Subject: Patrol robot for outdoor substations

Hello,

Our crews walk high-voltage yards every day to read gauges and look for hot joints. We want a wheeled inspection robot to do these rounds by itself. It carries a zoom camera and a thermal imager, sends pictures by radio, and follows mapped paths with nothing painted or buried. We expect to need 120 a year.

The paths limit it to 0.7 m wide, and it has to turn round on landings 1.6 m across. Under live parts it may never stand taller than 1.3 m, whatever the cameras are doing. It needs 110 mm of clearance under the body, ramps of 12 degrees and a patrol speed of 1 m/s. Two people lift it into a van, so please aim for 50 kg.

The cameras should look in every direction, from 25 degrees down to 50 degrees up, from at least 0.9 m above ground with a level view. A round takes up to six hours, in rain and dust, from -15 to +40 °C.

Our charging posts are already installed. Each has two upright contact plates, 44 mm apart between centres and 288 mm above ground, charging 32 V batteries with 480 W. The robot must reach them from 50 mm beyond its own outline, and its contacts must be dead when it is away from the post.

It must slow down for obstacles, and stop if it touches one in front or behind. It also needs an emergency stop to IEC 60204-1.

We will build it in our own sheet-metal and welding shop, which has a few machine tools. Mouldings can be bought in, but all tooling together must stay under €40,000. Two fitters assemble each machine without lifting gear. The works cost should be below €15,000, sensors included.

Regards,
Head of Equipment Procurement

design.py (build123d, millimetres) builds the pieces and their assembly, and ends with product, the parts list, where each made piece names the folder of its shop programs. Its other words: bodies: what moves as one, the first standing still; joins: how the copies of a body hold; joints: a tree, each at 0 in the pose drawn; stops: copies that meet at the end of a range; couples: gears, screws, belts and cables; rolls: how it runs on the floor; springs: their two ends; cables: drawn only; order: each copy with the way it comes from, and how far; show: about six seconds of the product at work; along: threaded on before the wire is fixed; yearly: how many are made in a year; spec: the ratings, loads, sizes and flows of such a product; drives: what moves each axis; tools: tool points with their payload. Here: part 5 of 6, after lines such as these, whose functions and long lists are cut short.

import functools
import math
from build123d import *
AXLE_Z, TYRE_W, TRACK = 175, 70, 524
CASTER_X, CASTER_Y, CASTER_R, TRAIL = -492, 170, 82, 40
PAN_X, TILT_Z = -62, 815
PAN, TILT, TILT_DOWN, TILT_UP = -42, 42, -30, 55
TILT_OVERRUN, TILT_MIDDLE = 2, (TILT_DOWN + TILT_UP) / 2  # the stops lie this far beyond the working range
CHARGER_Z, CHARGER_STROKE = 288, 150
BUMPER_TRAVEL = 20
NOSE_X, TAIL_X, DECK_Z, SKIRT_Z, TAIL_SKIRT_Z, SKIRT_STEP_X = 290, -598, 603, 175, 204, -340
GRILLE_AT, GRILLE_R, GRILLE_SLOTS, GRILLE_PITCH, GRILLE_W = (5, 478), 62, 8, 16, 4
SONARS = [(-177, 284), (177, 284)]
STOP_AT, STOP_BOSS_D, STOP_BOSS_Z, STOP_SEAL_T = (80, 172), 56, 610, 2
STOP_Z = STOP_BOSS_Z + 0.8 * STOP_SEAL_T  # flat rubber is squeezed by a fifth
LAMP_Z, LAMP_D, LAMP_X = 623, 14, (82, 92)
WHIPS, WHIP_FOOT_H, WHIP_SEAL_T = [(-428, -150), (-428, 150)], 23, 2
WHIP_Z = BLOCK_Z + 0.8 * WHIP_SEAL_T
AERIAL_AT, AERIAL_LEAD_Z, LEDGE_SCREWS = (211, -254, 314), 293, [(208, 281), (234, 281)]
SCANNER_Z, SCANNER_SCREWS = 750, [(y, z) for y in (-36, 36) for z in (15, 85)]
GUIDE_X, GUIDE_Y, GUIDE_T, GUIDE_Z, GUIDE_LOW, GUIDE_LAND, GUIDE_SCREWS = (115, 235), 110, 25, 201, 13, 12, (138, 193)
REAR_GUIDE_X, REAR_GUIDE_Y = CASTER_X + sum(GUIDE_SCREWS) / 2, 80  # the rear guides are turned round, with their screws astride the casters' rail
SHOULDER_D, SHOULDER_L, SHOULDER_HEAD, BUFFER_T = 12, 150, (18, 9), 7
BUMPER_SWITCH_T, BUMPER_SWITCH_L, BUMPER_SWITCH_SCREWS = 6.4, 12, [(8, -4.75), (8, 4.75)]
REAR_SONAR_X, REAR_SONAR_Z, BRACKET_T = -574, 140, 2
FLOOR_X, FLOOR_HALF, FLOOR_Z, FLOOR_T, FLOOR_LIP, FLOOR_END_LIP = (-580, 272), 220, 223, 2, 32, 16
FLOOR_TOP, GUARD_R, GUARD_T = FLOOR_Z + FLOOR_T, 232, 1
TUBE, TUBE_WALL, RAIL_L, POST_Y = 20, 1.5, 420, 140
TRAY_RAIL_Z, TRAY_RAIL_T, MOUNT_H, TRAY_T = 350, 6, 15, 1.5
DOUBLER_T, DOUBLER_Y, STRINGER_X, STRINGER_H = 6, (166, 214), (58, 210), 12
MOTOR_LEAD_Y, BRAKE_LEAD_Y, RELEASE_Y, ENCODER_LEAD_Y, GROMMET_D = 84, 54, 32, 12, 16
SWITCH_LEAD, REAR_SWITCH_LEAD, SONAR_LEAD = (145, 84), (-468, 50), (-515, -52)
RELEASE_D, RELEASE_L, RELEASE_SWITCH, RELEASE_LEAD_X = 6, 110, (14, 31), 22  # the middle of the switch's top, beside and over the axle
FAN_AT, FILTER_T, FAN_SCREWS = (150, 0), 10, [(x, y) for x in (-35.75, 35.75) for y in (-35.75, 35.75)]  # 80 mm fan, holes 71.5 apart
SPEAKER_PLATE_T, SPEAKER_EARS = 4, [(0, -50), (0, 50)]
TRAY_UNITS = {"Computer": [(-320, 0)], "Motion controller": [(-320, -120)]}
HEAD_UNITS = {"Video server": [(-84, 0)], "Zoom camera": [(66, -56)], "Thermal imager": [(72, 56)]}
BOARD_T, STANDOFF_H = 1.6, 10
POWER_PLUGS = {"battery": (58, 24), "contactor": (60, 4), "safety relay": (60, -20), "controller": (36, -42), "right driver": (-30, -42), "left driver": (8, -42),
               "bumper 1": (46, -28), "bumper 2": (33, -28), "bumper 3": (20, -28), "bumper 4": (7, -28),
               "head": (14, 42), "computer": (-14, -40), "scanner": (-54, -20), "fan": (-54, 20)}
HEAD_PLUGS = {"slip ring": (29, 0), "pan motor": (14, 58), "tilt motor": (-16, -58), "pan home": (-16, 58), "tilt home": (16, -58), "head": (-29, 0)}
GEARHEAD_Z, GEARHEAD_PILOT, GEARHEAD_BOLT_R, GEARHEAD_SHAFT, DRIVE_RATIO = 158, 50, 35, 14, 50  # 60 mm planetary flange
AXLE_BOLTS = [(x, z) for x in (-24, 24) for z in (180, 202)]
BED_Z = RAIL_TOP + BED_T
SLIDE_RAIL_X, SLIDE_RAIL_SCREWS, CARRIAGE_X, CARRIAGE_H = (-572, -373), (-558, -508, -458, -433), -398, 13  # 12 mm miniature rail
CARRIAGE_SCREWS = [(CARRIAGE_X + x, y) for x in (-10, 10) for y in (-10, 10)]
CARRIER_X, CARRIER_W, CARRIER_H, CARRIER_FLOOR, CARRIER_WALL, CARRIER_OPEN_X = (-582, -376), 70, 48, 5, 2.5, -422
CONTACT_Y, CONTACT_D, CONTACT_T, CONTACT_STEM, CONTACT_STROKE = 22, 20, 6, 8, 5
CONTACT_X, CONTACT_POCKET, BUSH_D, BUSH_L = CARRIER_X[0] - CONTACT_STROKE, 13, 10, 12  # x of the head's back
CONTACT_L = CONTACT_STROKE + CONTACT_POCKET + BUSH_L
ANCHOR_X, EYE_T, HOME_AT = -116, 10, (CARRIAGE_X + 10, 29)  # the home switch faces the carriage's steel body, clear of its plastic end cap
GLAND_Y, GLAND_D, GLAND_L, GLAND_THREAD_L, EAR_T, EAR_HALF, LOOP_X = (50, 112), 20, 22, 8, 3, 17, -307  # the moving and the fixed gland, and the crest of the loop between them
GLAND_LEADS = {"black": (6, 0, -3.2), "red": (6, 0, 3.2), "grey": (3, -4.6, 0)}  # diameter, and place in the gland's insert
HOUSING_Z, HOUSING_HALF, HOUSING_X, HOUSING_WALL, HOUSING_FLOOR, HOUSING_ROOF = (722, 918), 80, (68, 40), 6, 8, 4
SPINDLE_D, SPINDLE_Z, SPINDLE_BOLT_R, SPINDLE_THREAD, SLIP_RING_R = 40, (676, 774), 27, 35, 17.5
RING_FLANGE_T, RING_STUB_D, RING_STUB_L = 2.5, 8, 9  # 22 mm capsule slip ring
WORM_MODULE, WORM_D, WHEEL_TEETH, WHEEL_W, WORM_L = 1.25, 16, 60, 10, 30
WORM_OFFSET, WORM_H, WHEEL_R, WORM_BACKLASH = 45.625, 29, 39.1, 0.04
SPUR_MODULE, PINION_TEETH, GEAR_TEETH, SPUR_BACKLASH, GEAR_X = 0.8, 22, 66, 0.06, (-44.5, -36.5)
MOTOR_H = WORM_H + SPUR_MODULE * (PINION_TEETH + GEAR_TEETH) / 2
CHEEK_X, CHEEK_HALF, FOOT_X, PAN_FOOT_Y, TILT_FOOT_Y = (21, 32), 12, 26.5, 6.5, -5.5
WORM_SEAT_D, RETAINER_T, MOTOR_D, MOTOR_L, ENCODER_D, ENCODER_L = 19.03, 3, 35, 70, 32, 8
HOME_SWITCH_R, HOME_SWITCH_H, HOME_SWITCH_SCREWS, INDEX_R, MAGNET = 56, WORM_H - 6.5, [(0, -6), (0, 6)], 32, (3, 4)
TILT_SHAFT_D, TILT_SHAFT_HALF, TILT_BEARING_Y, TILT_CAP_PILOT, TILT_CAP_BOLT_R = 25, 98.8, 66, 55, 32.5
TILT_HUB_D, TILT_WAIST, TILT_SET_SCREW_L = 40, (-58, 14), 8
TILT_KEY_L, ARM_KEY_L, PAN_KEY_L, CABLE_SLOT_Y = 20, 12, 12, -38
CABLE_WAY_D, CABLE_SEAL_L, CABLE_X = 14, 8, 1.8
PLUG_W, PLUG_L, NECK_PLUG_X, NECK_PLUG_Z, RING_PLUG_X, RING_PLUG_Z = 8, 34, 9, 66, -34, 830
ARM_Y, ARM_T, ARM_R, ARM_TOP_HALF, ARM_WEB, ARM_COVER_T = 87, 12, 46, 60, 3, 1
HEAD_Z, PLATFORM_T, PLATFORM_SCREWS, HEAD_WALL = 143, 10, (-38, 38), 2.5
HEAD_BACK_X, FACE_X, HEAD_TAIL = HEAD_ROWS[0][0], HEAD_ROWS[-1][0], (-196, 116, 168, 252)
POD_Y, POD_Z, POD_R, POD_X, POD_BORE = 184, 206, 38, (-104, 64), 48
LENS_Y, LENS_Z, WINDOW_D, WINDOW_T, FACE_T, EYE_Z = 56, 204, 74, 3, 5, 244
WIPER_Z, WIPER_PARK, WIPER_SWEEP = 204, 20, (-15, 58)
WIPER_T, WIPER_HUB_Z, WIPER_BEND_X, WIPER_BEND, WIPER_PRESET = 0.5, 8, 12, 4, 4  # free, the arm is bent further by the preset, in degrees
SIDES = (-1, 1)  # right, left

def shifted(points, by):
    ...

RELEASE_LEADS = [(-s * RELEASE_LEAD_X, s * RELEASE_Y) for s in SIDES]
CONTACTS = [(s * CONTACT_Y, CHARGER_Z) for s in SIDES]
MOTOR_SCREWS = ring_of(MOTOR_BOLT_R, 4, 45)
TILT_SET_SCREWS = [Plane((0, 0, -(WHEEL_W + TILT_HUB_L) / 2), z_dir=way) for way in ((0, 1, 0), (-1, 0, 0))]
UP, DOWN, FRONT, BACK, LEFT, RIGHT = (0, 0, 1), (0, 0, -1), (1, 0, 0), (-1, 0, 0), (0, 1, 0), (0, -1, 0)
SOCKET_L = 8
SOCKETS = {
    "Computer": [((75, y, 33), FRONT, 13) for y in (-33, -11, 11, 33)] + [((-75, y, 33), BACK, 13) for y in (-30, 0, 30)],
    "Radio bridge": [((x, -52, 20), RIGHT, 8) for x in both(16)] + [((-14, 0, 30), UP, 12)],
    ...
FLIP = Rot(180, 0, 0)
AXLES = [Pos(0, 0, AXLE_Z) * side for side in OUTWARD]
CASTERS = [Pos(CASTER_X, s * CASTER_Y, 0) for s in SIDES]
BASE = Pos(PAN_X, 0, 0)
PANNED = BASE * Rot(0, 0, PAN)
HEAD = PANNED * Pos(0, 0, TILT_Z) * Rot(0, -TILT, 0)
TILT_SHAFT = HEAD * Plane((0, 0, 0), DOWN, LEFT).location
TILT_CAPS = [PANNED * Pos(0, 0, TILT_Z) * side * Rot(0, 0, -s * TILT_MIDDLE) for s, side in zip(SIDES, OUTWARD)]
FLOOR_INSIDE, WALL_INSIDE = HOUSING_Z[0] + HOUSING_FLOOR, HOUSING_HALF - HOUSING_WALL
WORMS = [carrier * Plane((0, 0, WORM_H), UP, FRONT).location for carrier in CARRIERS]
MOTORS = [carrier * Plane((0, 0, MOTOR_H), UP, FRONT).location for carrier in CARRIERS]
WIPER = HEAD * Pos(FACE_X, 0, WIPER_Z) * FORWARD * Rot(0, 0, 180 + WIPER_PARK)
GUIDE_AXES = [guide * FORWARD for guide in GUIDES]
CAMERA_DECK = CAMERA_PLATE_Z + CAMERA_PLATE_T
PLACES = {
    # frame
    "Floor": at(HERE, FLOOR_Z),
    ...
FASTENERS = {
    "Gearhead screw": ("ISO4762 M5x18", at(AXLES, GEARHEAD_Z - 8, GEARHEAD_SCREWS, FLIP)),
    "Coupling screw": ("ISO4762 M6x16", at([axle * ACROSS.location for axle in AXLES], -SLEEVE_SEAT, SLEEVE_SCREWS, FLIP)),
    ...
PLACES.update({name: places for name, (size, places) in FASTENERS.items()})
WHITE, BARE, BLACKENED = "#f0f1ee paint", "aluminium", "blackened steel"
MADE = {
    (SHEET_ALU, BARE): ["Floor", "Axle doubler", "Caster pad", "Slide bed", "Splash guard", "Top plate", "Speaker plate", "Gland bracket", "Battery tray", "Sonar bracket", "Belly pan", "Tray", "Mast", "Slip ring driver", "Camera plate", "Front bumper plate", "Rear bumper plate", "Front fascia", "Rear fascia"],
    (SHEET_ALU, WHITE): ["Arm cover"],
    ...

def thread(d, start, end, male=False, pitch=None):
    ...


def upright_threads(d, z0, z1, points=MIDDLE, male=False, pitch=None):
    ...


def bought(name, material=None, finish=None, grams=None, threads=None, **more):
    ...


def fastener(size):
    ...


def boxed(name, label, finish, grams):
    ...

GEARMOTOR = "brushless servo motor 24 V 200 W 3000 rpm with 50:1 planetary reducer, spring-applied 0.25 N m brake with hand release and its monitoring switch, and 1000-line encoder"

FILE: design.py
CASTER = "swivel caster 164 mm, 100 x 85 plate, sealed ball races, 120 kg"
GUIDEWAY = "miniature linear guide, 12 mm rail with carriage"
PUSH_ROD = "electric push rod 12 V 10 W, 150 mm stroke, 150 N, 15 mm/s, with end switches"
STOP = "red latching stop button 22 mm on a yellow ring of 60 mm, two normally closed contacts, 24 V 3 A, IP67"
SLIP_RING = "capsule slip ring 22 mm with 44.5 mm flange, 2 x 10 A, 4 x 2 A and 100 Mbit Ethernet"
WORM_WHEEL = "hobbed and throated worm wheel, module 1.25, 60 teeth, single start, right hand, finished bore {} with keyway"
SERVO = "DC servo motor 35 x 70, 24 V 2.2 A 40 W 3000 rpm, with 500-line encoder"
WIPER_SERVO = "sealed servo 12 V 3 W, 0.3 N m"
WHIP = "whip antenna 2.4 GHz on a sealed foot with M12 stud"
SKIRT_STRIP = "self-adhesive hollow sealing strip 12 x 21, by the metre"
BOUGHT = {
    "Wheel bearing inner ring": bought("BEARING 6204"),
    "Wheel bearing outer ring": bought("BEARING 6204"),
    "Pan bearing inner ring": bought("ball bearing 6008-2RS, 40 x 68 x 15", "steel", "steel", 70),
    "Pan bearing outer ring": bought("ball bearing 6008-2RS, 40 x 68 x 15", "steel", "steel", 120),
    "Tilt bearing inner ring": bought("BEARING 6005"),
    "Tilt bearing outer ring": bought("BEARING 6005"),
    "Worm bearing inner ring": bought("BEARING 698"),
    "Worm bearing outer ring": bought("BEARING 698"),
    "Wheel circlip": bought("circlip DIN 472 47 x 1.75", "spring steel", BLACKENED, 7, flexible=True),
    "Pan circlip": bought("circlip DIN 472 68 x 2.5", "spring steel", BLACKENED, 19, flexible=True),
    "Wheel seal": bought("lip seal DIN 3760 30 x 47 x 7", "rubber NBR", "black rubber", 12),
    "Pan seal": bought("lip seal DIN 3760 48 x 68 x 7", "rubber NBR", "black rubber", 20),
    "Floor grommet": bought("split cable grommet 16 for 2 mm sheet and leads of 3 to 8 mm", "rubber EPDM", "black rubber", 1.2),
    "Hub O-ring": bought("ORING 73x1.5"),
    "Cap O-ring": bought("ORING 52x1.5"),
    "Tilt O-ring": bought("ORING 25x2"),
    "Wiper O-ring": bought("ORING 5x2"),
    "Arch seal": bought("self-adhesive hollow sealing strip 12 x 18.5, by the metre", "rubber EPDM", "black rubber", 37),
    "Front skirt seal": bought(SKIRT_STRIP, "rubber EPDM", "black rubber", 38),
    "Rear skirt seal": bought(SKIRT_STRIP, "rubber EPDM", "black rubber", 78),
    "Whip seal": bought("flat sealing washer 20 x 12 x 2", "rubber EPDM", "black rubber", 0.5),
    "Stop seal": bought("flat sealing washer 45 x 27 x 2", "rubber EPDM", "black rubber", 2.4),
    "Column washer": bought("bonded sealing washer 19 x 4.5 x 1.5", "stainless steel 304", "stainless steel", 2.2),
    "Lead gland": bought("cable gland M20 x 1.5 with an insert for three leads", "plastic", "light grey plastic", 10, upright_threads(GLAND_D, 0, -GLAND_THREAD_L, male=True, pitch=1.5)),
    "Gland nut": bought("lock nut M20 x 1.5", "plastic", "light grey plastic", 1.6, upright_threads(GLAND_D, 0, 5, pitch=1.5)),
    "Cable seal": bought("split sealing insert for a 14 mm bore, two cables of 3 mm", "rubber EPDM", "black rubber", 1),
    "Shaft plug": bought("blind sealing insert for a 14 mm bore", "rubber EPDM", "black rubber", 1),
    "Rivet nut": bought("closed-end rivet nut M5 with 2 mm spacer collar", "aluminium", "aluminium", 1.2, upright_threads(5, -5, -13), set=True),
    "Blind standoff": bought("blind self-clinching standoff M3 x 10", "steel", "zinc steel", 0.8, upright_threads(3, STANDOFF_H, STANDOFF_H - 6)),
    "Board support": bought("self-adhesive board support 8 x 6", "plastic", "white plastic", 0.4),
    "Contact bush": bought("flanged plain bush 8 x 10 x 12", "plastic", "light grey plastic", 0.6),
    "Contact washer": bought("large washer ISO 7093 M4, 12 x 1", "brass", "brass", 0.8),
    "Flag circlip": bought("circlip DIN 472 19 x 1, stainless", "stainless spring steel 301", "stainless steel", 0.8, flexible=True),
    "Bumper buffer": bought("buffer ring 19 x 25 x 7, 70 Shore A", "rubber", "black rubber", 2),
    "Bumper switch": bought("flat inductive proximity switch 5-30 V 0.2 A, PNP, normally open, 2.5 mm range, IP67", "plastic", "black plastic", 4),
    "Wave spring": bought("overlap-type wave spring 40 x 0.5 that clips into a 47 mm bore, 3.5 free, 130 N at 2", "spring steel", "steel", 2, flexible=True),
    "Tilt shim": bought("support washer DIN 988 37 x 47 x 2", "steel", "steel", 10),
    "Inline plug": bought("keyed inline plug and socket 8 mm, 4 poles, 3 A, IP67, with adhesive clip", "plastic", "black plastic", 4),
    "Pan wheel": bought(WORM_WHEEL.format(SPINDLE_D), "phosphor bronze", "bronze", 325),
    "Tilt wheel": bought(WORM_WHEEL.format(TILT_SHAFT_D) + " and two M6 holes in its hub", "phosphor bronze", "bronze", 430,
                         [thread(6, *(plane.from_local_coords((0, 0, d / 2)) for d in (TILT_HUB_D, TILT_SHAFT_D))) for plane in TILT_SET_SCREWS]),
    "Home magnet": bought("MAGNET {}x{}".format(*MAGNET)),
    "Coupling key": bought("parallel key DIN 6885 A 5 x 5 x 18", "steel", "steel", 3),
    "Hub key": bought("parallel key DIN 6885 A 6 x 6 x 22", "steel", "steel", 6),
    "Pan key": bought("parallel key DIN 6885 AB 6 x 6 x 12", "steel", "steel", 3),
    "Tilt key": bought("parallel key DIN 6885 A 8 x 7 x 20", "steel", "steel", 8),
    "Arm key": bought("parallel key DIN 6885 AB 8 x 7 x 12", "steel", "steel", 5),
    "Hub washer": bought("shaft end washer 28 x 8.4 x 4", "steel", "zinc steel", 18),
    "Lock washer": bought("tab washer MB7 DIN 5406, 35 x 57 x 1.25", "steel", "steel", 10),
    "Locknut": bought("bearing locknut KM7, M35 x 1.5", "steel", BLACKENED, 55, upright_threads(SPINDLE_THREAD, 0, 8, pitch=1.5)),
    "Tyre": bought("puncture-proof tyre 350 x 70 for a 10 inch rim", "rubber", "black rubber", 1200),
    "Gearhead": bought(GEARMOTOR, "steel", "steel", 750),
    "Gearhead output": bought(GEARMOTOR, "steel", "steel", 280),
    "Drive stator": bought(GEARMOTOR, "steel", "black paint", 650),
    "Drive rotor": bought(GEARMOTOR, "steel", "steel", 280),
    "Drive brake": bought(GEARMOTOR, "steel", "zinc steel", 300),
    "Drive encoder": bought(GEARMOTOR, "plastic", "black plastic", 40),
    "Brake release": bought(GEARMOTOR, "steel", "zinc steel", 20),
    "Release knob": bought("push-on wing knob 40 mm for a flatted 6 mm shaft", "plastic", "red plastic", 6),
    "Caster plate": bought(CASTER, "steel", "black paint", 280),
    "Caster fork": bought(CASTER, "steel", "black paint", 400),
    "Caster wheel": bought(CASTER, "plastic", "light grey plastic", 150),
    "Caster tyre": bought(CASTER, "rubber", "black rubber", 220),
    "Shoulder bolt": bought("shoulder screw ISO 7379 12 x 150, M10, zinc-nickel plated", "steel", "zinc steel", 158, upright_threads(10, -SHOULDER_L, -SHOULDER_L - 16, male=True)),
    "Proximity switch": bought("inductive proximity switch 12 V, 3 mm range, normally open", "plastic", "yellow plastic", 15),
    "Slide rail": bought(GUIDEWAY, "steel", "steel", 130),
    "Slide carriage": bought(GUIDEWAY, "steel", "steel", 50, upright_threads(3, CARRIAGE_H, CARRIAGE_H - 4, shifted(CARRIAGE_SCREWS, (-CARRIAGE_X, 0)))),
    "Touch switch": bought("sealed plunger switch M7, 12 V 0.5 A", "plastic", "black plastic", 4, upright_threads(7, -4, 3, male=True, pitch=0.75)),
    "Touch switch nut": bought("panel nut M7 x 0.75", "brass", "nickel", 0.6, upright_threads(7, 0, 1.8, pitch=0.75)),
    "Push rod case": bought(PUSH_ROD, "aluminium", "aluminium", 480),
    "Push rod": bought(PUSH_ROD, "aluminium", "chrome", 90),
    "Battery": bought("LiFePO4 battery pack 32 V 40 Ah, 40 A, IP67, with protection board that locks charging below freezing, 100 W heater run from the charger, thermistor and RS485", "plastic", "#24508c plastic", 10500),
    "Tray mount": bought("rubber mount 20 x 15, M5 stud and socket", "rubber", "black rubber", 14, upright_threads(5, 0, -TRAY_RAIL_T, male=True) + upright_threads(5, MOUNT_H, MOUNT_H - 7)),
    **boxed("Computer", "fanless computer 18-48 V 20 W, 4 x Ethernet, one with 24 V power, 6 serial ports, audio amplifier", "dark grey paint", 750),
    **boxed("Radio bridge", "802.11n wireless bridge 24 V 6 W, power over Ethernet, 2 antenna ports", "light grey paint", 180),
    **boxed("Motion controller", "motion controller 12 V 3 W with CAN, gyro, 10 inputs, lamp and reset outputs and 2 A push rod bridge with its own supply pin", "dark grey paint", 170),
    **boxed("Servo driver", "brushless servo driver 20-50 V, 15 A, 30 A peak, CAN, encoder input, a limit input for each direction, safe torque off and 24 V brake output", "black paint", 230),
    **boxed("Main fuse", "fuse holder with 30 A 58 V bolt-down fuse", "black plastic", 45),
    **boxed("Main switch", "lockable battery isolator switch 48 V 100 A, IP67", "red plastic", 110),
    **boxed("Contactor", "DC contactor 48 V 50 A with mirror contact, coil 12 V 3 W", "black plastic", 140),
    **boxed("Safety relay", "safety relay 12 V 2 W, two channels, monitored reset and feedback loop, force-guided 6 A contacts: two instant and two delayed by 2 s", "yellow plastic", 180),
    **boxed("Charge guard", "ideal diode 60 V 30 A with 20 A fuse", "black paint", 70),
    **boxed("Minus bar", "covered bus bar 48 V 100 A, 6 studs", "black plastic", 60),
    **boxed("Remote receiver", "remote control receiver 433 MHz, 12 V 0.5 W, serial output", "light grey paint", 45),
    **boxed("Video server", "video server 12 V 4 W with audio input, lamp and servo outputs", "dark grey paint", 110),
    **boxed("Zoom camera", "HD zoom camera module 30x, 12 V 4 W", "black paint", 330),
    **boxed("Thermal imager", "thermal imager 384 x 288, 25 mm lens, 12 V 3 W", "dark grey paint", 380),
    "Laser scanner": bought("outdoor laser scanner 270 degrees, 12 V 8 W, Ethernet", "aluminium", "black paint", 1100, [thread(5, (0, y, z), (-8, y, z)) for y, z in SCANNER_SCREWS]),
    "Fan": bought("fan 80 x 25, 12 V 2 W", "plastic", "black plastic", 80, upright_threads(4, 0, 25, FAN_SCREWS)),
    "Fan guard": bought("finger guard 80 x 80", "plastic", "black plastic", 8),

    "Fan filter": bought("louvred filter for an 80 mm fan, G3 mat, IP54", "plastic", "black plastic", 35),
    "Status lamp": bought("sealed marker lamp 12 V 0.2 W in a push-in rubber grommet for a 14 mm hole", "rubber EPDM", "#2a1a20 rubber", 3),
    "Speaker": bought("weatherproof horn speaker 8 ohm 10 W", "plastic", "black plastic", 220),
    "Sonar": bought("ultrasonic range sensor M18, 12 V 0.3 W, 3 m, lobe 60 degrees wide and 30 high", "plastic", "white plastic", 25, upright_threads(18, 0, -28, male=True, pitch=1)),
    "Sonar nut": bought("sensor nut M18 x 1", "plastic", "black plastic", 2, upright_threads(18, 0, 4, pitch=1)),
    "Whip foot": bought(WHIP, "brass", "nickel", 25, upright_threads(12, 0, -16, male=True, pitch=1)),
    "Whip": bought(WHIP, "plastic", "black plastic", 20),
    "Aerial": bought("sheathed antenna 433 MHz, M12 stud", "plastic", "black plastic", 30, upright_threads(12, 0, -10, male=True, pitch=1)),
    "Stop button": bought(STOP, "plastic", "yellow plastic", 45, upright_threads(22, 0, -12, male=True, pitch=1.5)),
    "Stop knob": bought(STOP, "plastic", "red plastic", 15),
    "Stop nut": bought("panel nut M22 x 1.5", "plastic", "black plastic", 1.2, upright_threads(22, 0, 4, pitch=1.5)),
    "Aerial insert": bought("threaded brass bush M12 x 1, 15 x 10", "brass", "brass", 5, upright_threads(12, 0, 10, pitch=1)),
    "Breather nut": bought("lock nut M12 x 1.5", "plastic", "black plastic", 0.6, upright_threads(12, 0, 4, pitch=1.5)),
    "Visor washer": bought("rubber sealing washer 12 x 4.5 x 5", "rubber EPDM", "black rubber", 0.6),
    "Slip ring": bought(SLIP_RING, "plastic", "black plastic", 24),
    "Slip ring rotor": bought(SLIP_RING, "plastic", "black plastic", 6),
    "Head motor": bought(SERVO, "steel", "zinc steel", 260, upright_threads(3, -CHEEK_X[0], 6 - CHEEK_X[0], MOTOR_SCREWS)),
    "Head motor rotor": bought(SERVO, "steel", "steel", 90),
    "Home switch": bought("potted Hall-effect switch 5 V, IP67", "plastic", "black plastic", 6, upright_threads(3, 0, 7, HOME_SWITCH_SCREWS)),
    "Camera window": bought("coated glass window 74 x 3", "glass", "clear", 32),
    "Infrared window": bought("coated germanium window 74 x 3", "glass", "#20242c glass", 68),
    "Light sensor": bought("daylight sensor 18 mm, 5 V", "plastic", "dark grey plastic", 2),
    "Pod lamp": bought("LED spot lamp 12 V 5 W, 48 mm", "aluminium", "chrome", 70),
    "Microphone": bought("directional microphone 12 V, 48 mm", "aluminium", "dark grey paint", 45),
    "Breather": bought("membrane breather M12 x 1.5 with desiccant", "plastic", "black plastic", 5, upright_threads(12, 0, -7, male=True, pitch=1.5)),
    "Wiper servo": bought(WIPER_SERVO, "plastic", "black plastic", 26),
    "Wiper shaft": bought(WIPER_SERVO, "steel", "steel", 5, upright_threads(2.5, WIPER_HUB_Z + 0.4, 2)),
    "Wiper blade": bought("wiper blade 66 mm with spine and centre saddle", "rubber", "black rubber", 2),
}
PIECES = {
    **{name: {"folder": name.lower().replace(" ", "_"), "material": material, "finish": finish} for (material, finish), names in MADE.items() for name in names},
    **BOUGHT,
    # Screws in metal threads take medium thread locker, which seals the threads that are tapped through the pan housing; those that pass its walls or the head's in clearance holes seal themselves
    **{name: fastener(size) for name, (size, places) in FASTENERS.items()},
}
PIECES["Wiper arm"]["flexible"] = True


# ---------------------------------------------------------------- Bodies and joins


def every(*names):
    return [f"{name}-{k + 1}" for name in names for k in range(len(PLACES[name]))]


def share(n, *names):
    """The copies of the first (n = 1: right, front or pan) or the second (n = 2: left, rear or tilt) of two like units."""
    return [copy for name in names for copies in [every(name)] for copy in copies[(n - 1) * len(copies) // 2 : n * len(copies) // 2]]


def pairs(first, second, how):
    """Joins the copies of one piece, in turn, to those of another."""
    a, b = every(first), every(second)
    return [[copy, b[k * len(b) // len(a)], how] for k, copy in enumerate(a)]


HANDS, HEAD_AXES, ENDS = ((1, "right"), (2, "left")), ((1, "pan"), (2, "tilt")), ((1, "Front"), (2, "Rear"))
BODIES = {
    "frame": ["Floor-1"],
    **{f"{hand} wheel": share(n, "Half shaft", "Wheel bearing inner ring", "Bearing spacer", "Coupling key", "Hub key", "Coupling sleeve", "Coupling screw", "Wheel hub", "Hub washer", "Hub screw", "Rim", "Rim bolt", "Tyre", "Hub cap", "Hub cap screw", "Gearhead output")
       for n, hand in HANDS},
    **{f"{hand} rotor": share(n, "Drive rotor") for n, hand in HANDS},
    **{f"{hand} brake release": share(n, "Brake release", "Release knob") for n, hand in HANDS},
    **{f"{hand} caster fork": share(n, "Caster fork") for n, hand in HANDS},
    **{f"{hand} caster wheel": share(n, "Caster wheel", "Caster tyre") for n, hand in HANDS},
    **{f"{end.lower()} bumper": every(f"{end} bumper plate", f"{end} fascia", f"{end} hoop", f"{end} lug") + share(n, "Bumper beam", "Shoulder bolt", "Bumper flag", "Flag circlip") for n, end in ENDS},
    "charger": every("Contact carrier", "Slide carriage", "Carriage screw", "Contact bush", "Contact spring", "Touch switch", "Touch switch nut", "Push rod", "Eye insert") + share(1, "Eye screw", "Lead gland", "Gland nut"),
    **{f"{hand} contact": share(n, "Contact", "Contact washer", "Contact screw") for n, hand in HANDS},
    "stop knob": ["Stop knob-1"],
    "pan": every("Pan housing", "Pan hub", "Pan hub screw", "Pan bearing outer ring", "Pan outer spacer", "Pan circlip", "Pan seal", "Slip ring rotor", "Slip ring tube", "Slip ring driver", "Pan cover", "Cover gasket", "Pan cover screw", "Blind standoff", "Board support", "Head board", "Home switch", "Pan switch screw",
                 "Tilt switch screw", "Worm carrier", "Pan carrier screw", "Tilt carrier screw", "Worm bearing outer ring", "Bearing retainer", "Retainer screw", "Head motor", "Motor screw", "Tilt cap", "Tilt cap screw",
                 "Tilt bearing outer ring", "Tilt O-ring", "Cap O-ring", "Hub O-ring", "Wave spring", "Tilt shim", "Stop pin") + share(2, "Board screw") + ["Breather-2", "Inline plug-1"],
    **{f"{axis} worm": share(n, "Worm", "Worm bearing inner ring", "Spur gear", "Set screw") for n, axis in HEAD_AXES},
    **{f"{axis} rotor": share(n, "Head motor rotor", "Pinion", "Pinion screw") for n, axis in HEAD_AXES},
    "head": every("Head shell", "Tilt shaft", "Tilt wheel", "Tilt wheel screw", "Tilt key", "Tilt spacer", "Tilt bearing inner ring", "Arm key", "Tilt arm", "Arm clamp screw", "Arm cover", "Arm cover screw", "Platform", "Platform screw", "Head bolt", "Head front bolt",
                  "Head back", "Head back screw", "Visor", "Visor screw", "Face panel", "Camera window", "Infrared window", "Light sensor", "Camera plate", *HEAD_UNITS, "Camera screw", "Pod lamp", "Microphone", "Breather nut", "Breather cup",
                  "Camera spacer", "Head back insert", "Visor insert", "Visor washer", "Wiper servo", "Wiper O-ring", "Servo screw", "Head gasket", "Cable seal", "Shaft plug") + ["Breather-1", "Inline plug-2", "Inline plug-3", "Home magnet-2"],
    "wiper": every("Wiper shaft", "Wiper arm", "Wiper blade", "Wiper washer", "Wiper screw"),
}

JOINS = [
    *[join for name in ("Cross rail", "Splash guard", "Shell tab", "Front tab", "Guide pad", "Caster pad", "Axle doubler", "Stringer", "Sonar bracket") for join in pairs(name, "Floor", "weld")],
    *[[post, f"{other}-{k // 2 + 1}", "weld"] for k, post in enumerate(every("Post")) for other in ("Cross rail", "Top beam")],
    *[join for name in ("Top beam", "Mast", "Roof pillar") for join in pairs(name, "Top plate", "weld")],
    *pairs("Mast stud", "Mast", "weld"),
    *[[f"Tray rail-{n}", f"Post-{n + k}", "weld"] for n in (1, 2) for k in (0, 2)],
    *[[copy, f"Cross rail-{n}", "weld"] for name, rails in (("Slide bed", (1, 2)), ("Axle doubler", (3, 4)), ("Stringer", (3,)), ("Guide pad", (1,))) for copy in every(name) for n in rails],
    ["Rod anchor-1", "Slide bed-1", "weld"],
    ["Speaker plate-1", "Post-5", "weld"],
    ["Gland bracket-1", "Post-2", "weld"],
    *[[copy, f"{end} bumper plate-1", "weld"] for n, end in ENDS for copy in (f"{end} fascia-1", f"{end} hoop-1", f"Bumper beam-{n}")],
    *[[copy, f"Bumper beam-{n}", "weld"] for n, end in ENDS for copy in every(f"{end} lug")],
    *pairs("Front lug", "Front bumper plate", "weld"),
    *pairs("Battery nut", "Floor", "press"),  # this and the next two are clinched: the sheet flows into a groove that is not drawn
    *pairs("Standoff", "Tray", "press"),
    *pairs("Blind standoff", "Pan housing", "press"),
    *pairs("Rivet nut", "Shell", "stake"),
    # these inserts are melted in with a hot tip
    *[join for name, host in (("Dock", "Shell"), ("Head back", "Head shell"), ("Visor", "Head shell"), ("Eye", "Contact carrier")) for join in pairs(f"{name} insert", host, "press")],
    *pairs("Wheel bearing inner ring", "Half shaft", "press"),
    *pairs("Wheel seal", "Axle housing", "press"),
    *pairs("Tyre", "Rim", "press"),  # it is stretched over the flange and held by its own tension
    *pairs("Pan seal", "Pan hub", "press"),
    *pairs("Slip ring tube", "Slip ring rotor", "glue"),
    *pairs("Worm bearing inner ring", "Worm", "press"),
    *pairs("Tilt bearing inner ring", "Tilt shaft", "press"),
    *pairs("Stop pin", "Tilt cap", "press"),
    ["Wave spring-1", "Tilt cap-1", "clamp"],  # this and the shim are captive in their caps, which go on sideways
    ["Tilt shim-1", "Tilt cap-2", "glue"],
    *pairs("Release knob", "Brake release", "press"),
    *[join for shaft in ("Half shaft", "Gearhead output") for join in pairs("Coupling sleeve", shaft, "clamp")],
    *pairs("Tilt arm", "Tilt shaft", "clamp"),
    *pairs("Flag circlip", "Bumper flag", "snap"),
    *[[copy, host, "press"] for copy, host in (("Shaft plug-1", "Tilt shaft-1"), ("Cable seal-1", "Tilt shaft-1"), ("Cable seal-2", "Head shell-1"))],
    *pairs("Worm bearing outer ring", "Worm carrier", "glue"),
    *pairs("Caster tyre", "Caster wheel", "glue"),  # vulcanised on by the caster's maker
    *pairs("Arch seal", "Splash guard", "glue"),
    *[join for n, end in ENDS for join in pairs(f"{end} skirt seal", "Floor", "glue")],
    *[join for name in ("Dock gasket", "Port seal") for join in pairs(name, "Dock panel", "glue")],
    *[[f"Home magnet-{n}", f"{axis.title()} wheel-1", "glue"] for n, axis in HEAD_AXES],
    *pairs("Aerial insert", "Aerial ledge", "glue"),
    *pairs("Hatch pull", "Hatch", "glue"),
    *[join for name in ("Cap boss", "Base gasket") for join in pairs(name, "Pedestal cap", "glue")],
    *[join for name in ("Column pane", "Column gasket") for join in pairs(name, "Column cover", "glue")],
    *pairs("Battery pad", "Floor", "glue"),
    *pairs("Board support", "Pan housing", "glue"),
    *pairs("Status lamp", "Shell", "press"),
    *pairs("Bumper buffer", "Bumper guide", "glue"),
    *pairs("Contact bush", "Contact carrier", "glue"),
    *[[plug, host, "glue"] for plug, host in zip(every("Inline plug"), ("Pan housing-1", "Tilt arm-1", "Tilt arm-1"))],
    *[join for name in ("Face panel", "Pod lamp", "Microphone", "Breather cup", "Head gasket", "Camera spacer") for join in pairs(name, "Head shell", "glue")],  # the platform is bedded in the same sealant
    *[join for name in ("Camera window", "Infrared window", "Light sensor") for join in pairs(name, "Face panel", "glue")],
    *pairs("Wiper blade", "Wiper arm", "glue"),
]


# ---------------------------------------------------------------- Joints and drives


def spot(frame, *point):
    return [round(v, 3) for v in (frame * Pos(*point)).position]


def heading(frame, way=UP):
    return [round(v, 5) for v in (frame * Pos(*way)).position - frame.position]


def hinge(name, on, moves, frame, z=0, **more):
    return {"name": name, "type": "hinge", "on": on, "moves": moves, "at": spot(frame, 0, 0, z), "axis": heading(frame), **more}


def slide(name, moves, point, way, ends, **more):
    return {"name": name, "type": "slide", "on": "frame", "moves": moves, "at": list(point), "axis": list(way), "range": list(ends), **more}


TILT_ENDS = TILT_DOWN - TILT_OVERRUN - TILT, TILT_UP + TILT_OVERRUN - TILT
LEFTWARD = Plane((0, 0, 0), FRONT, LEFT).location
JOINTS = [
    *[hinge(f"{hand} {part}", "frame", f"{hand} {part}", Pos(0, 0, AXLE_Z) * LEFTWARD, SIDES[n - 1] * y) for n, hand in HANDS for part, y in (("wheel", TRACK / 2), ("rotor", MOTOR_LEAD_Y))],
    *[hinge(f"{hand} brake release", "frame", f"{hand} brake release", PLACES["Brake release"][n - 1], 28, holds_by=[f"Drive brake-{n}", f"Brake release-{n}"]) for n, hand in HANDS],
    *[hinge(f"{hand} caster swivel", "frame", f"{hand} caster fork", CASTERS[n - 1], FLOOR_Z - 15) for n, hand in HANDS],
    *[hinge(f"{hand} caster wheel", f"{hand} caster fork", f"{hand} caster wheel", CASTERS[n - 1] * Pos(-TRAIL, 0, CASTER_R) * LEFTWARD) for n, hand in HANDS],
    hinge("pan", "frame", "pan", BASE, HOUSING_Z[0]),
    hinge("tilt", "pan", "head", TILT_CAPS[0], range=list(TILT_ENDS)),
    *[hinge(f"{axis} {part}", "pan", f"{axis} {part}", frames[n - 1]) for n, axis in HEAD_AXES for part, frames in (("worm", WORMS), ("rotor", MOTORS))],
    hinge("wiper", "head", "wiper", WIPER * FLIP, range=list(WIPER_SWEEP)),
    slide("charging slide", "charger", (CARRIAGE_X, 0, CHARGER_Z), BACK, (0, CHARGER_STROKE)),
    *[slide(f"{hand} contact", f"{hand} contact", (CONTACT_X, *CONTACTS[n - 1]), FRONT, (0, CONTACT_STROKE), on="charger") for n, hand in HANDS],
    # each bumper also swivels by 1.5 to 2 degrees when one corner is hit
    slide("front bumper", "front bumper", (GUIDE_X[1], 0, GUIDE_Z), BACK, (0, BUMPER_TRAVEL)),
    slide("rear bumper", "rear bumper", (REAR_GUIDE_X - GUIDE_X[1], 0, GUIDE_Z), FRONT, (0, BUMPER_TRAVEL)),
    slide("stop button", "stop knob", (*STOP_AT, STOP_Z), DOWN, (0, 3), holds_by=["Stop button-1", "Stop knob-1"]),
]
STOPS = [
    *[{"joint": f"{end.lower()} bumper", "at": 0, "between": [f"Bumper flag-{2 * n - 1}", f"Bumper guide-{2 * n - 1}"]} for n, end in ENDS],
    *[{"joint": f"{end.lower()} bumper", "at": BUMPER_TRAVEL, "between": [f"{end} lug-1", f"Bumper buffer-{2 * n - 1}"]} for n, end in ENDS],
    *[{"joint": "tilt", "at": end, "between": ["Tilt arm-1", "Stop pin-1"]} for end in TILT_ENDS],
    *[{"joint": f"{hand} contact", "at": end, "between": [f"{piece}-{n}", "Contact carrier-1"]} for n, hand in HANDS for end, piece in ((0, "Contact washer"), (CONTACT_STROKE, "Contact"))],
    *[{"joint": "charging slide", "at": end, "between": ["Push rod-1", "Push rod case-1"]} for end in (0, CHARGER_STROKE)],
    {"joint": "stop button", "at": 3, "between": ["Stop knob-1", "Stop button-1"]},
]
COUPLES = [
    *[{"follows": f"{hand} rotor", "drive": f"{hand} wheel", "ratio": DRIVE_RATIO, "between": [f"Drive rotor-{n}", f"Gearhead output-{n}"], "unit": True} for n, hand in HANDS],
    *[{"follows": f"{axis} worm", "drive": axis, "ratio": way * WHEEL_TEETH, "between": [f"Worm-{n}", f"{axis.title()} wheel-1"]} for (n, axis), way in zip(HEAD_AXES, (-1, 1))],
    *[{"follows": f"{axis} rotor", "drive": f"{axis} worm", "ratio": -GEAR_TEETH / PINION_TEETH, "between": [f"Pinion-{n}", f"Spur gear-{n}"]} for n, axis in HEAD_AXES],
]
DRIVES = [
    # 0.64 N m x 50 x 0.88; 60 rpm is 1.1 m/s. Every stop ramps at 0.8 m/s2, and the drivers brake with 17 N m a wheel at most, and the brakes with 14.
    # That holds on 15 degrees, where the casters would lift at 1.1 m/s2 or 18.2 N m a wheel with the head at its worst
    *[{"joint": f"{hand} wheel", "by": [f"Drive stator-{n}", f"Drive rotor-{n}"], "rated": 28, "peak": 56, "speed": 360, "brake": True} for n, hand in HANDS],
    # 0.127 N m x 180 x 0.4; the worm locks itself, so neither axis has a brake; its mesh is set in the clearance holes of the carrier's screws, and both stages run in synthetic gear grease
    *[{"joint": axis, "by": [f"Head motor-{n}", f"Head motor rotor-{n}"], "rated": 9, "peak": 14, "speed": speed} for (n, axis), speed in zip(HEAD_AXES, (100, 30))],
    {"joint": "charging slide", "by": ["Push rod case-1", "Push rod-1"], "rated": 150, "peak": 200, "speed": 15},
    {"joint": "wiper", "by": ["Wiper servo-1", "Wiper shaft-1"], "rated": 0.15, "peak": 0.3, "speed": 240},
]


# ---------------------------------------------------------------- Harness


def cable(d, colour, *corners):
    """Runs straight from corner to corner, with bends of up to five diameters' radius; a corner is a point on the frame, or (body, point)."""
    bodies, points = zip(*[(c[0], Vector(c[1])) if isinstance(c[0], str) else ("frame", Vector(c)) for c in corners])
    legs = [b - a for a, b in zip(points, points[1:])]
    turns = [0, *(math.tan(math.radians(a.get_angle(b)) / 2) for a, b in zip(legs, legs[1:])), 0]
    room = [leg.length / max(a + b, 1e-6) for leg, a, b in zip(legs, turns, turns[1:])]
    through = [(bodies[0], points[0], legs[0])]
    for k in range(1, len(legs)):
        reach = turns[k] * min(5 * d, room[k - 1], room[k])
        through += [(bodies[k], points[k] + leg.normalized() * way * reach, leg) for leg, way in ((legs[k - 1], -1), (legs[k], 1))]
    through.append((bodies[-1], points[-1], legs[-1]))
    through = through[:1] + [b for a, b in zip(through, through[1:]) if (b[1] - a[1]).length > 0.01]
    return {"d": d, "finish": f"{colour} rubber", "through": [[body, [round(v, 2) for v in p], [round(v, 4) for v in way.normalized()]] for body, p, way in through]}


def socket(name, k, n=1):
    """The mouth of socket k on copy n of a unit."""
    point, way, _ = SOCKETS[name][k]
    return tuple(spot(PLACES[name][n - 1], *(Vector(point) + Vector(way) * SOCKET_L)))


def over(point, z):
    return (*point[:2], z)


def up_from(point, z):
    return point, over(point, z)


def down_to(point, z):
    return over(point, z), point


def ahead_of(point, x):
    return (x, *point[1:])


def power_plug(name, aside=0):
    x, y = POWER_PLUGS[name]
    return tuple(spot(PLACES["Power board"][0], x, y + aside, BOARD_T + 11 * bool(aside)))


def in_pan(*points):
    return [("pan", spot(PANNED, *p)) for p in points]


def in_head(*points):
    return [("head", spot(HEAD, *p)) for p in points]


def head_plug(name, z):
    x, y = HEAD_PLUGS[name]
    return down_to((x, -y, HOUSING_Z[1] - STANDOFF_H - BOARD_T), z)


def head_socket(name, k):
    point, way, _ = SOCKETS[name][k]
    return tuple(Vector(*HEAD_UNITS[name][0], CAMERA_DECK) + Vector(point) + Vector(way) * SOCKET_L)


def hop(start, end, z, *corners):
    """Up from a socket to height z, level round the corners, and down to another."""
    return *up_from(start, z), *[(x, y, z) for x, y in corners], *down_to(end, z)


def through_tilt_shaft(s):
    """In by the shaft's slot, out at its right end and up the arm to its plug."""
    x, y = s * CABLE_X, -ARM_Y - 7.5
    return in_head((x, CABLE_SLOT_Y + 10, 44), (x, CABLE_SLOT_Y + 10, 0), (x, y, 0), (x, y, 30), (s * NECK_PLUG_X, y, 50), (s * NECK_PLUG_X, y, NECK_PLUG_Z))


def into_head(s, k):
    """From the plug in the arm to a socket of the video server."""
    x, y, top = s * CABLE_X, -ARM_Y - 7.5, NECK_PLUG_Z + PLUG_L
    return in_head(*up_from((s * NECK_PLUG_X, y, top), top + 12), *up_from((x, y, HEAD_Z - 10), 228), *down_to(head_socket("Video server", k), 228))


def slide_lead(colour, start, *onward):
    """Along the carrier to its gland, round a loop that rolls between the two glands, and away behind the post."""
    d, y, z = GLAND_LEADS[colour]
    height, inside, moving, fixed = CHARGER_Z + z, CONTACT_Y + y, GLAND_Y[0] + y, GLAND_Y[1] - y
    carried = [(-520, *start[1][1:]), (-465, inside, height), (CARRIER_OPEN_X - 3, inside, height), (CARRIAGE_X - 1, moving, height), (LOOP_X - y, moving, height), (LOOP_X - y, fixed, height)]
    return cable(d, colour, start, *[("charger", point) for point in carried], (-560, fixed, height), *onward)


def switch_lead(k, x):
    """From the back of a bumper's switch, along its guide to x."""
    start = spot(PLACES["Bumper switch"][k - 1], BUMPER_SWITCH_L, 0, BUMPER_SWITCH_T / 2)
    return tuple(start), ahead_of(start, x)


def harness():
    control, minus, switch, relay = (functools.partial(socket, name) for name in ("Motion controller", "Minus bar", "Main switch", "Safety relay"))
    port, inboard = functools.partial(socket, "Computer"), lambda point, y: (point[0], y, point[2])
    # supply
    yield cable(7, "red", *hop(socket("Battery", 0), socket("Main fuse", 0), 300))
    yield cable(7, "black", *hop(socket("Battery", 1), minus(0), 290))
    yield cable(7, "red", *up_from(socket("Main fuse", 1), 334), (224, 95, 334), inboard(switch(0), 140), switch(0))
    yield cable(7, "red", switch(2), *down_to(socket("Contactor", 3), switch(2)[2]))
    yield cable(5, "red", switch(1), *up_from(inboard(switch(1), 160), 372), (100, 112, 470), (-185, 112, 470), (-215, 158, 470), *down_to(power_plug("battery", 2.5), 470))
    yield cable(5, "black", *hop(minus(3), power_plug("battery", -2.5), 484))
    yield cable(4, "grey", *up_from(socket("Contactor", 0), 385), (100, 47, 440), (-200, 47, 440), *down_to(power_plug("contactor"), 440))
    yield cable(4, "green", *hop(minus(2), (AXLE_BOLTS[0][0], -AXLE_BOLTS[0][1], FLOOR_TOP + DOUBLER_T + 6), 280, (-200, -180)))
    # charging
    stem, red, black = CONTACT_X + CONTACT_L + 5, *(CHARGER_Z + GLAND_LEADS[colour][2] for colour in ("red", "black"))
    yield slide_lead("black", ("right contact", (stem, *CONTACTS[0])), (-560, 168, black), (-295, 168, black), (-250, 168, 322), (-250, -30, 322), *down_to(minus(1), 322))
    yield slide_lead("red", ("left contact", (stem, *CONTACTS[1])), (-560, 168, red), (-300, 168, red), *down_to(socket("Charge guard", 0), red))
    yield cable(6, "red", *up_from(socket("Charge guard", 1), 320), (-176, 116, 320), (180, 116, 320), inboard(switch(3), 130), switch(3))
    yield slide_lead("grey", ("charger", (CARRIER_X[0] + 19, 0, CHARGER_Z)), (-560, 116, 400), (-520, 60, 446), (-440, -110, 446), *down_to(control(1), 446))
    yield cable(3, "grey", (HOME_AT[0], HOME_AT[1] + 12, BED_Z + 5), (HOME_AT[0], 56, BED_Z + 5), *hop((-200, 56, BED_Z + 5), control(2), 434, (-214, -132), (-290, -132)))
    yield cable(4, "grey", *hop((ANCHOR_X - 26, 33, CHARGER_Z + 16), control(3), 427, (-185, -156)))
    for (n, hand), s in zip(HANDS, SIDES):
        driver = lambda column, outer: socket("Servo driver", 2 * column + (outer == (s > 0)), n)
        yield cable(5, "red", *hop(socket("Contactor", 3 - n), driver(2, False), 348))
        yield cable(5, "black", *hop(minus(6 - n), driver(2, True), 354 + 8 * n, (100, s * 100)))
        yield cable(8, "orange", *hop((0, s * MOTOR_LEAD_Y, AXLE_Z + 36), driver(0, True), 306, (64, s * MOTOR_LEAD_Y), (64, s * 184)))
        yield cable(4, "grey", *hop((0, s * BRAKE_LEAD_Y, AXLE_Z + 36), driver(1, False), 294))
        yield cable(4, "grey", *hop((0, s * ENCODER_LEAD_Y, AXLE_Z + 22), driver(0, False), 266, (18, s * ENCODER_LEAD_Y), (70, s * 30))[:-2], (100, s * 100, 286), *down_to(driver(0, False), 286))
        yield cable(4, "violet", *hop(driver(1, True), control(9 + 2 * s), 452, (90, s * 104), (-180, s * 104)))
        yield cable(4, "grey", (NOSE_X - 36, *SONARS[n - 1]), (206, *SONARS[n - 1]), (206, s * 200, 380), *hop((120, s * 120, 496), control(8 + 2 * s), 496, (-180, s * 120))[1:])
        yield cable(4, "yellow", *hop(socket("Servo driver", 6, n), power_plug(f"{hand} driver"), 478, (90, s * 94), (-180, s * 94)))
        (x, y), front = SWITCH_LEAD, switch_lead(n, SWITCH_LEAD[0])
        yield cable(3, "yellow", *front, *hop((x, s * y, front[1][2]), power_plug(f"bumper {n}"), 504 + 5 * n, (-190, s * y)))
        (x, y), rear = REAR_SWITCH_LEAD, switch_lead(n + 2, REAR_SWITCH_LEAD[0])
        under_slide = [(x, y, FLOOR_TOP + 14), (x, 6 - y, FLOOR_TOP + 14), (x, 6 - y, 462)] if s > 0 else [(x, -y, 456)]
        yield cable(3, "yellow", *rear, (x, s * y, rear[1][2]), *under_slide, *down_to(power_plug(f"bumper {n + 2}"), under_slide[-1][2]))
        level = 254 + 4 * n
        yield cable(3, "yellow", (-s * RELEASE_SWITCH[0], s * RELEASE_Y, AXLE_Z + RELEASE_SWITCH[1]), *up_from((*RELEASE_LEADS[n - 1], FLOOR_Z - 3), level), (-70, 34 + s * 26, level), (-90, 208, level), (-280, 208, level), (-320, 208, level + 76), *down_to(relay(n - 1), level + 76))
        coax = socket("Radio bridge", n - 1)  # the lead dips below its socket, so that nothing runs along it into the plug
        yield cable(3, "black", *hop((*WHIPS[n - 1], WHIP_Z - 16), (coax[0], -196, FLOOR_TOP + 5), 472), (coax[0], -172, FLOOR_TOP + 5), inboard(coax, -156), coax)
    yield cable(2.6, "black", *up_from(over(AERIAL_AT, AERIAL_AT[2] - 10), AERIAL_LEAD_Z), (AERIAL_AT[0], -220, AERIAL_LEAD_Z), (232, -190, AERIAL_LEAD_Z), *down_to(socket("Remote receiver", 0), AERIAL_LEAD_Z))
    yield cable(3, "grey", *up_from(socket("Remote receiver", 1), 365), (100, -62, 464), (-260, -62, 464), *down_to(control(5), 464))
    yield cable(4, "grey", (REAR_SONAR_X + 36, 0, REAR_SONAR_Z), (REAR_SONAR_X + 56, 0, REAR_SONAR_Z), *hop((*SONAR_LEAD, REAR_SONAR_Z), control(0), 440, (-490, -100), (-470, -144)))
    yield cable(2.6, "grey", (LAMP_X[0], 0, LAMP_Z), (LAMP_X[0] - 9, 0, LAMP_Z), (LAMP_X[0] - 9, 0, 524), (-180, -60, 524), *down_to(control(4), 524))
    yield cable(4, "grey", *hop(power_plug("controller"), control(9), 448))
    yield cable(3, "grey", (FAN_AT[0], 40, FLOOR_TOP + 20), *hop((FAN_AT[0], 62, FLOOR_TOP + 20), power_plug("fan"), 458, (-200, 70)))
    yield cable(5, "yellow", *hop((*STOP_AT, STOP_Z - 46), relay(3), 520, (-200, STOP_AT[1])))
    yield cable(6, "yellow", *hop(power_plug("safety relay"), relay(2), 432))
    # the computer's links; each plug has 45 mm of room
    yield cable(4, "grey", (GRILLE_AT[0], -POST_Y - TUBE / 2 - SPEAKER_PLATE_T, GRILLE_AT[1]), (GRILLE_AT[0], -110, GRILLE_AT[1]), *down_to(ahead_of(port(0), -180), GRILLE_AT[1]), port(0))
    yield cable(4, "blue", port(1), *hop(ahead_of(port(1), -186), control(8), 472))
    yield cable(4, "grey", port(3), *up_from(ahead_of(port(3), -180), 345), (-180, 70, 310), (-180, 70, 246), *down_to(socket("Battery", 2), 246))
    yield cable(4, "blue", port(4), ahead_of(port(4), -450), *down_to(socket("Radio bridge", 2), 370))
    yield cable(5, "blue", *up_from(socket("Laser scanner", 0), 520), *down_to(ahead_of(port(5), -470), 470), port(5))
    yield cable(5, "grey", *hop(power_plug("computer"), ahead_of(port(6), -455), 440), port(6))
    yield cable(5, "grey", *hop(socket("Laser scanner", 1), power_plug("scanner"), 500))
    # up to the slip ring
    ring, stub = SPINDLE_Z[0] - RING_FLANGE_T, SPINDLE_Z[0] + RING_STUB_L
    yield cable(5, "blue", port(2), *hop(ahead_of(port(2), -180), (PAN_X, -5, ring - 30), 490))
    yield cable(7, "grey", *hop(power_plug("head"), (PAN_X, 5, ring - 30), 503))
    # in the pan housing
    encoder, plug = MOTOR_L + ENCODER_L / 2 - CHEEK_X[0], (RING_PLUG_X, PLUG_W / 2 - WALL_INSIDE)
    yield cable(5, "grey", *in_pan(*up_from((1.5, 0, stub), 801), (22, 24, 801), (22, 24, 850), *head_plug("slip ring", 876)))
    yield cable(3, "blue", *in_pan(*up_from((-2.5, 0, stub), 800), *down_to((*plug, RING_PLUG_Z), 800)))
    yield cable(3, "blue", *in_pan(*up_from((*plug, RING_PLUG_Z + PLUG_L), 878), (-46, -34, 868)), *through_tilt_shaft(-1))
    yield cable(3, "grey", *in_pan(*head_plug("head", 872)[::-1]), *through_tilt_shaft(1))
    yield cable(3, "blue", *into_head(-1, 5))
    yield cable(3, "grey", *into_head(1, 6))
    yield cable(4, "grey", *in_pan(*up_from((WORM_OFFSET, -encoder, FLOOR_INSIDE + MOTOR_H + ENCODER_D / 2), 845), *head_plug("pan motor", 880)))
    yield cable(4, "grey", *in_pan((-WORM_OFFSET, WALL_INSIDE - MOTOR_H + ENCODER_D / 2, TILT_Z + encoder), (-WORM_OFFSET, 49, TILT_Z + encoder), *head_plug("tilt motor", TILT_Z + encoder)))
    yield cable(2.6, "grey", *in_pan(*up_from((0, -HOME_SWITCH_R, FLOOR_INSIDE + HOME_SWITCH_H), 782), (-24, -HOME_SWITCH_R, 786), (-24, -HOME_SWITCH_R, 860), *head_plug("pan home", 886)))
    yield cable(2.6, "grey", *in_pan((0, WALL_INSIDE - HOME_SWITCH_H, TILT_Z + HOME_SWITCH_R), *up_from((0, 22, TILT_Z + HOME_SWITCH_R), 890), *head_plug("tilt home", 894)))
    # in the head
    server = lambda k: head_socket("Video server", k)
    yield cable(5, "black", *in_head(server(0), head_socket("Zoom camera", 0)))
    yield cable(5, "black", *in_head(server(4), head_socket("Thermal imager", 0)))
    yield cable(4, "grey", *in_head(server(2), ahead_of(server(2), 40), (80, 0, WIPER_Z), (FACE_X - FACE_T - 36, 0, WIPER_Z)))
    for s, depth in zip(SIDES, (44, 36)):
        yield cable(3, "grey", *in_head(server(2 + s), ahead_of(server(2 + s), -26), (-14, s * 50, POD_Z), (-14, s * POD_Y, POD_Z), (POD_X[1] - depth, s * POD_Y, POD_Z)))
    yield cable(2.6, "grey", *in_head(*up_from(server(7), EYE_Z), (-20, 0, EYE_Z), (FACE_X - 2, 0, EYE_Z)))


# ---------------------------------------------------------------- Order of assembly


def put(copies, way, travel):
    return {"put": list(copies), "from": list(way), "travel": travel}


def start(*copies):
    return {"put": list(copies)}


def along(copies, travel):
    """Each copy comes in along its own z axis, from below if the travel is negative; those that come the same way share a step."""
    ways = {}
    for copy in copies:
        name, n = copy.rsplit("-", 1)
        ways.setdefault(tuple(heading(PLACES[name][int(n) - 1], UP if travel > 0 else DOWN)), []).append(copy)
    return [put(same, way, abs(travel)) for way, same in ways.items()]


def fasten(*names, n=0):
    """Screws, nuts and inserts, each along its own axis."""
    length = lambda name: float((FASTENERS[name][0].split()[1].split("x") + ["8"])[1]) if name in FASTENERS else 30
    return [step for name in names for step in along(share(n, name) if n else every(name), length(name) + 10)]


def moves(frame, *legs):
    return [[round(v, 3) for v in Vector(heading(frame, leg))] for leg in legs]


def group(name, steps, way=None, travel=0, path=None):
    return [{"group": name, "steps": steps}, {"put": [f"@{name}"], "path": path} if path else put([f"@{name}"], way, travel)]


def bearing(kind, k):
    return f"{kind} bearing inner ring-{k}", f"{kind} bearing outer ring-{k}"


def wheel_drive(n, hand):
    axle = AXLES[n - 1]
    out, inward = heading(axle), heading(axle, DOWN)
    shaft = [start(f"Half shaft-{n}"), put(share(n, "Coupling key"), heading(axle, FRONT), 10), put(share(n, "Coupling sleeve"), inward, 30)]
    return group(f"{hand} drive", [
        start(f"Axle housing-{n}"),
        put(bearing("Wheel", 2 * n - 1), out, 60),
        put(share(n, "Wheel circlip"), out, 45),
        *group(f"{hand} half shaft", shaft, inward, 130),
        put(share(n, "Bearing spacer"), out, 70),
        put(bearing("Wheel", 2 * n), out, 55),
        {"put": share(n, "Hub key"), "path": moves(axle, (5, 0, 0), (0, 0, 35))},
        put(share(n, "Wheel seal"), out, 40),
        put(share(n, "Wheel hub"), out, 40),
        put(share(n, "Hub washer"), out, 10),
        *fasten("Hub screw", n=n),
        put(share(n, "Gearhead", "Gearhead output", "Drive stator", "Drive rotor", "Drive brake", "Drive encoder", "Brake release"), inward, 35),
        *fasten("Gearhead screw", n=n),
        put(share(n, "Coupling screw"), UP, 60),
    ], DOWN, 80)


def worm_drive(n):
    gear_side, far_side = heading(WORMS[n - 1], DOWN), heading(WORMS[n - 1])
    worm = [start(f"Worm-{n}"), put(bearing("Worm", 2 * n - 1), gear_side, 35), put(bearing("Worm", 2 * n), far_side, 15)]
    motor = [start(*share(n, "Head motor", "Head motor rotor")), put(share(n, "Pinion"), gear_side, 20), *fasten("Pinion screw", n=n)]
    return [
        start(f"Worm carrier-{n}"),
        *group(f"worm {n}", worm, gear_side, 70),
        put(share(n, "Bearing retainer"), gear_side, 30),
        *fasten("Retainer screw", n=n),
        *group(f"motor {n}", motor, path=moves(MOTORS[n - 1], (0, 0, 35), (60, 0, 0))),
        *([put(every("Slip ring driver"), heading(PANNED, BACK), 20)] if n == 1 else []),
        *fasten("Motor screw", n=n),
        put(share(n, "Spur gear"), gear_side, 25),
        *fasten("Set screw", n=n),
    ]


def tilt_cap(n, washer):
    """Slides over its bearing, which is already on the shaft."""
    out, inward = heading(TILT_CAPS[n - 1]), heading(TILT_CAPS[n - 1], DOWN)
    cap = [start(f"Tilt cap-{n}"), put(share(n, "Tilt O-ring", "Stop pin"), out, 10), put(share(n, "Cap O-ring") + every(washer), inward, 20)]
    return [*group(f"tilt cap {n}", cap, out, 40), *fasten("Tilt cap screw", n=n)]


def bumper_guide(k):
    out, inward = heading(GUIDE_AXES[k - 1]), heading(GUIDE_AXES[k - 1], DOWN)
    steps = [start(f"Bumper guide-{k}"), put([f"Bumper switch-{k}"], DOWN, 10), *along(every("Bumper switch screw")[2 * k - 2 : 2 * k], 20), put([f"Bumper buffer-{k}"], out, 10)]
    return [put([f"Bumper spring-{k}"], inward, 10), *group(f"guide {k}", steps, inward, 30), *[put([f"{name}-{k}"], inward, travel) for name, travel in (("Bumper flag", 10), ("Shoulder bolt", 190), ("Flag circlip", 10))]]


def bumper(n, end):
    frame = [start(f"{end} bumper plate-1"), put([f"{end} fascia-1", f"Bumper beam-{n}"], DOWN, 40), put(every(f"{end} hoop"), UP, 10), put(every(f"{end} lug"), DOWN, 40)]
    return group(f"{end.lower()} bumper", [*frame, *bumper_guide(2 * n - 1), *bumper_guide(2 * n)], DOWN, 50)


def marked_wheel(n, axis):
    return [start(f"{axis.title()} wheel-1"), *along([f"Home magnet-{n}"], -10)]


FRAME_STEPS = [
    start("Floor-1"),
    put(every("Cross rail"), UP, 40),
    put(every("Axle doubler", "Stringer", "Guide pad"), UP, 40),
    put(every("Shell tab", "Front tab", "Caster pad", "Sonar bracket"), DOWN, 10),
    put(every("Slide bed"), UP, 30),
    put(every("Rod anchor", "Post"), UP, 30),
    put(every("Tray rail"), UP, 200),
    put(every("Top beam"), UP, 10),
    put(every("Top plate"), UP, 10),
    put(every("Mast", "Roof pillar"), UP, 10),
    put(every("Mast stud"), FRONT, 10),
    put(every("Speaker plate"), RIGHT, 90),
    put(every("Gland bracket"), BACK, 10),
    *along(every("Splash guard"), 20),
    *fasten("Battery nut"),
    put(every("Front skirt seal", "Rear skirt seal"), DOWN, 60),
    *along(every("Arch seal"), 20),
]

RUNNING_GEAR_STEPS = [
    *[step for n, hand in HANDS for step in wheel_drive(n, hand)],
    *fasten("Axle bolt"),
    put(every("Floor grommet"), UP, 70),
    put(every("Release knob"), UP, 15),
    put(every("Belly pan"), DOWN, 95),
    *fasten("Belly screw"),
    *[put(share(n, "Caster plate", "Caster fork", "Caster wheel", "Caster tyre"), DOWN, 30) for n, hand in HANDS],
    *[{"put": every("Caster nut")[k::2], "path": [[0, s * 18, 0], [0, 0, -220]]} for k, s in enumerate(SIDES)],
    *[{"put": share(n, "Caster bolt"), "path": [[0, 0, 62], [0, s * 120, 0]]} for n, s in zip((1, 2), SIDES)],
    *[step for n, end in ENDS for step in bumper(n, end)],
    put(share(1, "Guide screw"), UP, 35),
    {"put": share(2, "Guide screw"), "path": [[0, 0, 40], [-150, 0, 0]]},
    put(["Sonar-3"], BACK, 45),
    put(["Sonar nut-3"], FRONT, 40),
]
CHARGER_STEPS = [
    put(every("Slide rail", "Slide carriage"), UP, 30),
    *fasten("Rail screw"),
    put(every("Proximity switch"), UP, 30),
    *fasten("Switch screw"),
    *group("contacts", [
        start("Contact carrier-1"),
        *fasten("Eye insert"),
        *[put(every(name), BACK, 35) for name in ("Contact bush", "Contact spring", "Contact")],
        *[{"put": every(*names), "path": [[170, 0, 0], [0, 0, 40]]} for names in (["Contact washer"], ["Contact screw", "Touch switch"])],
        put(every("Touch switch nut"), BACK, 20),
        *along(share(1, "Lead gland", "Gland nut"), 10),
    ], UP, 30),
    put(every("Carriage screw"), UP, 310),
    {"put": every("Push rod case", "Push rod"), "path": [[0, 0, 50]]},
    put(every("Eye screw"), UP, 300),
    *along(share(2, "Lead gland", "Gland nut"), 10),
]
ELECTRIC_STEPS = [
    put(every("Servo driver", "Contactor", "Remote receiver", "Fan"), UP, 40),
    {"put": every("Main fuse", "Charge guard"), "path": [[0, 0, 130], [0, 200, 0]]},
    {"put": every("Minus bar"), "path": [[0, 0, 130], [0, -220, 0]]},
    {"put": every("Radio bridge"), "path": [[0, 0, 8.5], [0, -15, 0], [0, 0, 40], [0, -200, 0]]},
    {"put": every("Safety relay"), "path": [[0, 0, 40], [0, 80, 0]]},
    put(every("Fan guard"), UP, 20),
    put(every("Fan filter", "Battery pad"), DOWN, 20),
    *fasten("Floor unit screw", "Filter screw", "Fan guard screw"),
    put(every("Tray mount"), UP, 15),
    *group("tray", [start("Tray-1"), *along(every("Standoff"), -15), put(every(*TRAY_UNITS, "Power board"), UP, 20), *fasten("Tray unit screw"), *fasten("Board screw", n=1)], path=[[0, 0, 5], [0, 420, 0]]),
    *fasten("Tray screw"),
    put(every("Speaker"), RIGHT, 20),
    *fasten("Speaker screw"),
]
SHELL_STEPS = [
    *group("shell", [
        start("Shell-1"),
        *along(every("Rivet nut"), 25),
        *fasten("Dock insert"),
        put(every("Cap seal"), UP, 25),
        put(every("Stop seal", "Whip seal"), UP, 10),
        put(every("Stop button", "Stop knob"), UP, 55),
        put(every("Stop nut"), DOWN, 50),
        *group("cap", [start("Pedestal cap-1"), put(every("Cap boss"), DOWN, 45), put(every("Base gasket"), UP, 10)], UP, 15),
        put(every("Aerial ledge"), RIGHT, 50),
        *fasten("Cap screw", "Ledge screw"),
        put(every("Aerial insert"), UP, 15),
        put(every("Aerial"), UP, 25),
        *[put(share(n, "Whip foot", "Whip"), UP, 25) for n, hand in HANDS],
        put(every("Main switch"), RIGHT, 35),
        *fasten("Main switch screw"),
        put(["Sonar-1", "Sonar-2", "Status lamp-1"], FRONT, 45),
        *fasten("Whip washer", "Whip nut"),
        put(["Sonar nut-1", "Sonar nut-2"], BACK, 40),
    ], UP, 780),
    *along(every("Shell sleeve"), 10),
    *group("dock panel", [start("Dock panel-1"), put(every("Dock gasket"), FRONT, 25), put(every("Port seal"), FRONT, 10)], BACK, 25),
    *fasten("Shell screw", "Dock screw"),
    put(every("Laser scanner"), BACK, 70),
    *fasten("Scanner screw"),
    *group("column", [start("Column cover-1"), put(every("Column gasket"), DOWN, 10), {"put": every("Column pane"), "path": [[58, 0, 0], [0, 0, -370]]}], UP, 380),
    *along(every("Column washer"), 10),
    *fasten("Column screw", "Small column screw"),
    *[step for n, hand in HANDS for out in [heading(AXLES[n - 1])] for step in (
        *group(f"{hand} wheel", [start(f"Rim-{n}"), put([f"Tyre-{n}"], out, 80)], out, 80), *fasten("Rim bolt", n=n), put([f"Hub cap-{n}"], out, 20), *fasten("Hub cap screw", n=n))],
]
PAN_HUB_STEPS = [
    start("Pan hub-1"),
    put(bearing("Pan", 2), DOWN, 60),
    put(every("Pan outer spacer", "Pan inner spacer"), DOWN, 45),
    put(bearing("Pan", 1), DOWN, 35),
    put(every("Pan circlip"), DOWN, 20),
    put(every("Pan seal"), DOWN, 15),
    put(every("Hub O-ring"), UP, 30),
]
PAN_FRONT, PAN_BACK = heading(PANNED, FRONT), heading(PANNED, BACK)
HOUSING_STEPS = [
    start("Pan housing-1"),
    *along(every("Blind standoff"), -15),
    *[{"put": every(name), "path": moves(PANNED, (0, 0, -15), (100, 0, 0))} for name in ("Board support", "Head board")],
    put(share(2, "Board screw"), DOWN, 200),
    {"put": ["Inline plug-1"], "path": moves(PANNED, (0, 10, 0), (-60, 0, 0))},
    put(["Breather-2"], DOWN, 15),
    *group("pan hub", PAN_HUB_STEPS, DOWN, 35),
    *fasten("Pan hub screw"),
    {"put": every("Pan wheel spacer"), "path": moves(PANNED, (0, 0, 5), (110, 0, 0))},
    *group("pan wheel", marked_wheel(*HEAD_AXES[0]), PAN_FRONT, 120),
    put(["Home switch-1"], PAN_FRONT, 90),
    *group("pan drive", worm_drive(1), PAN_FRONT, 85),
    *fasten("Pan switch screw", "Pan carrier screw"),
    *group("tilt wheel", marked_wheel(*HEAD_AXES[1]), PAN_BACK, 120),
    *group("tilt shaft", [start("Tilt shaft-1"), put(bearing("Tilt", 1), heading(TILT_CAPS[0]), 40), put(every("Tilt key"), heading(TILT_SHAFT, FRONT), 10), *along(every("Shaft plug"), 30)], heading(TILT_CAPS[0]), 200),
    put(every("Tilt spacer"), heading(TILT_CAPS[1]), 45),
    put(bearing("Tilt", 2), heading(TILT_CAPS[1]), 40),
    *tilt_cap(2, "Tilt shim"),
    *tilt_cap(1, "Wave spring"),
    *fasten("Tilt wheel screw"),
    put(["Home switch-2"], PAN_BACK, 90),
    *fasten("Tilt switch screw"),
]
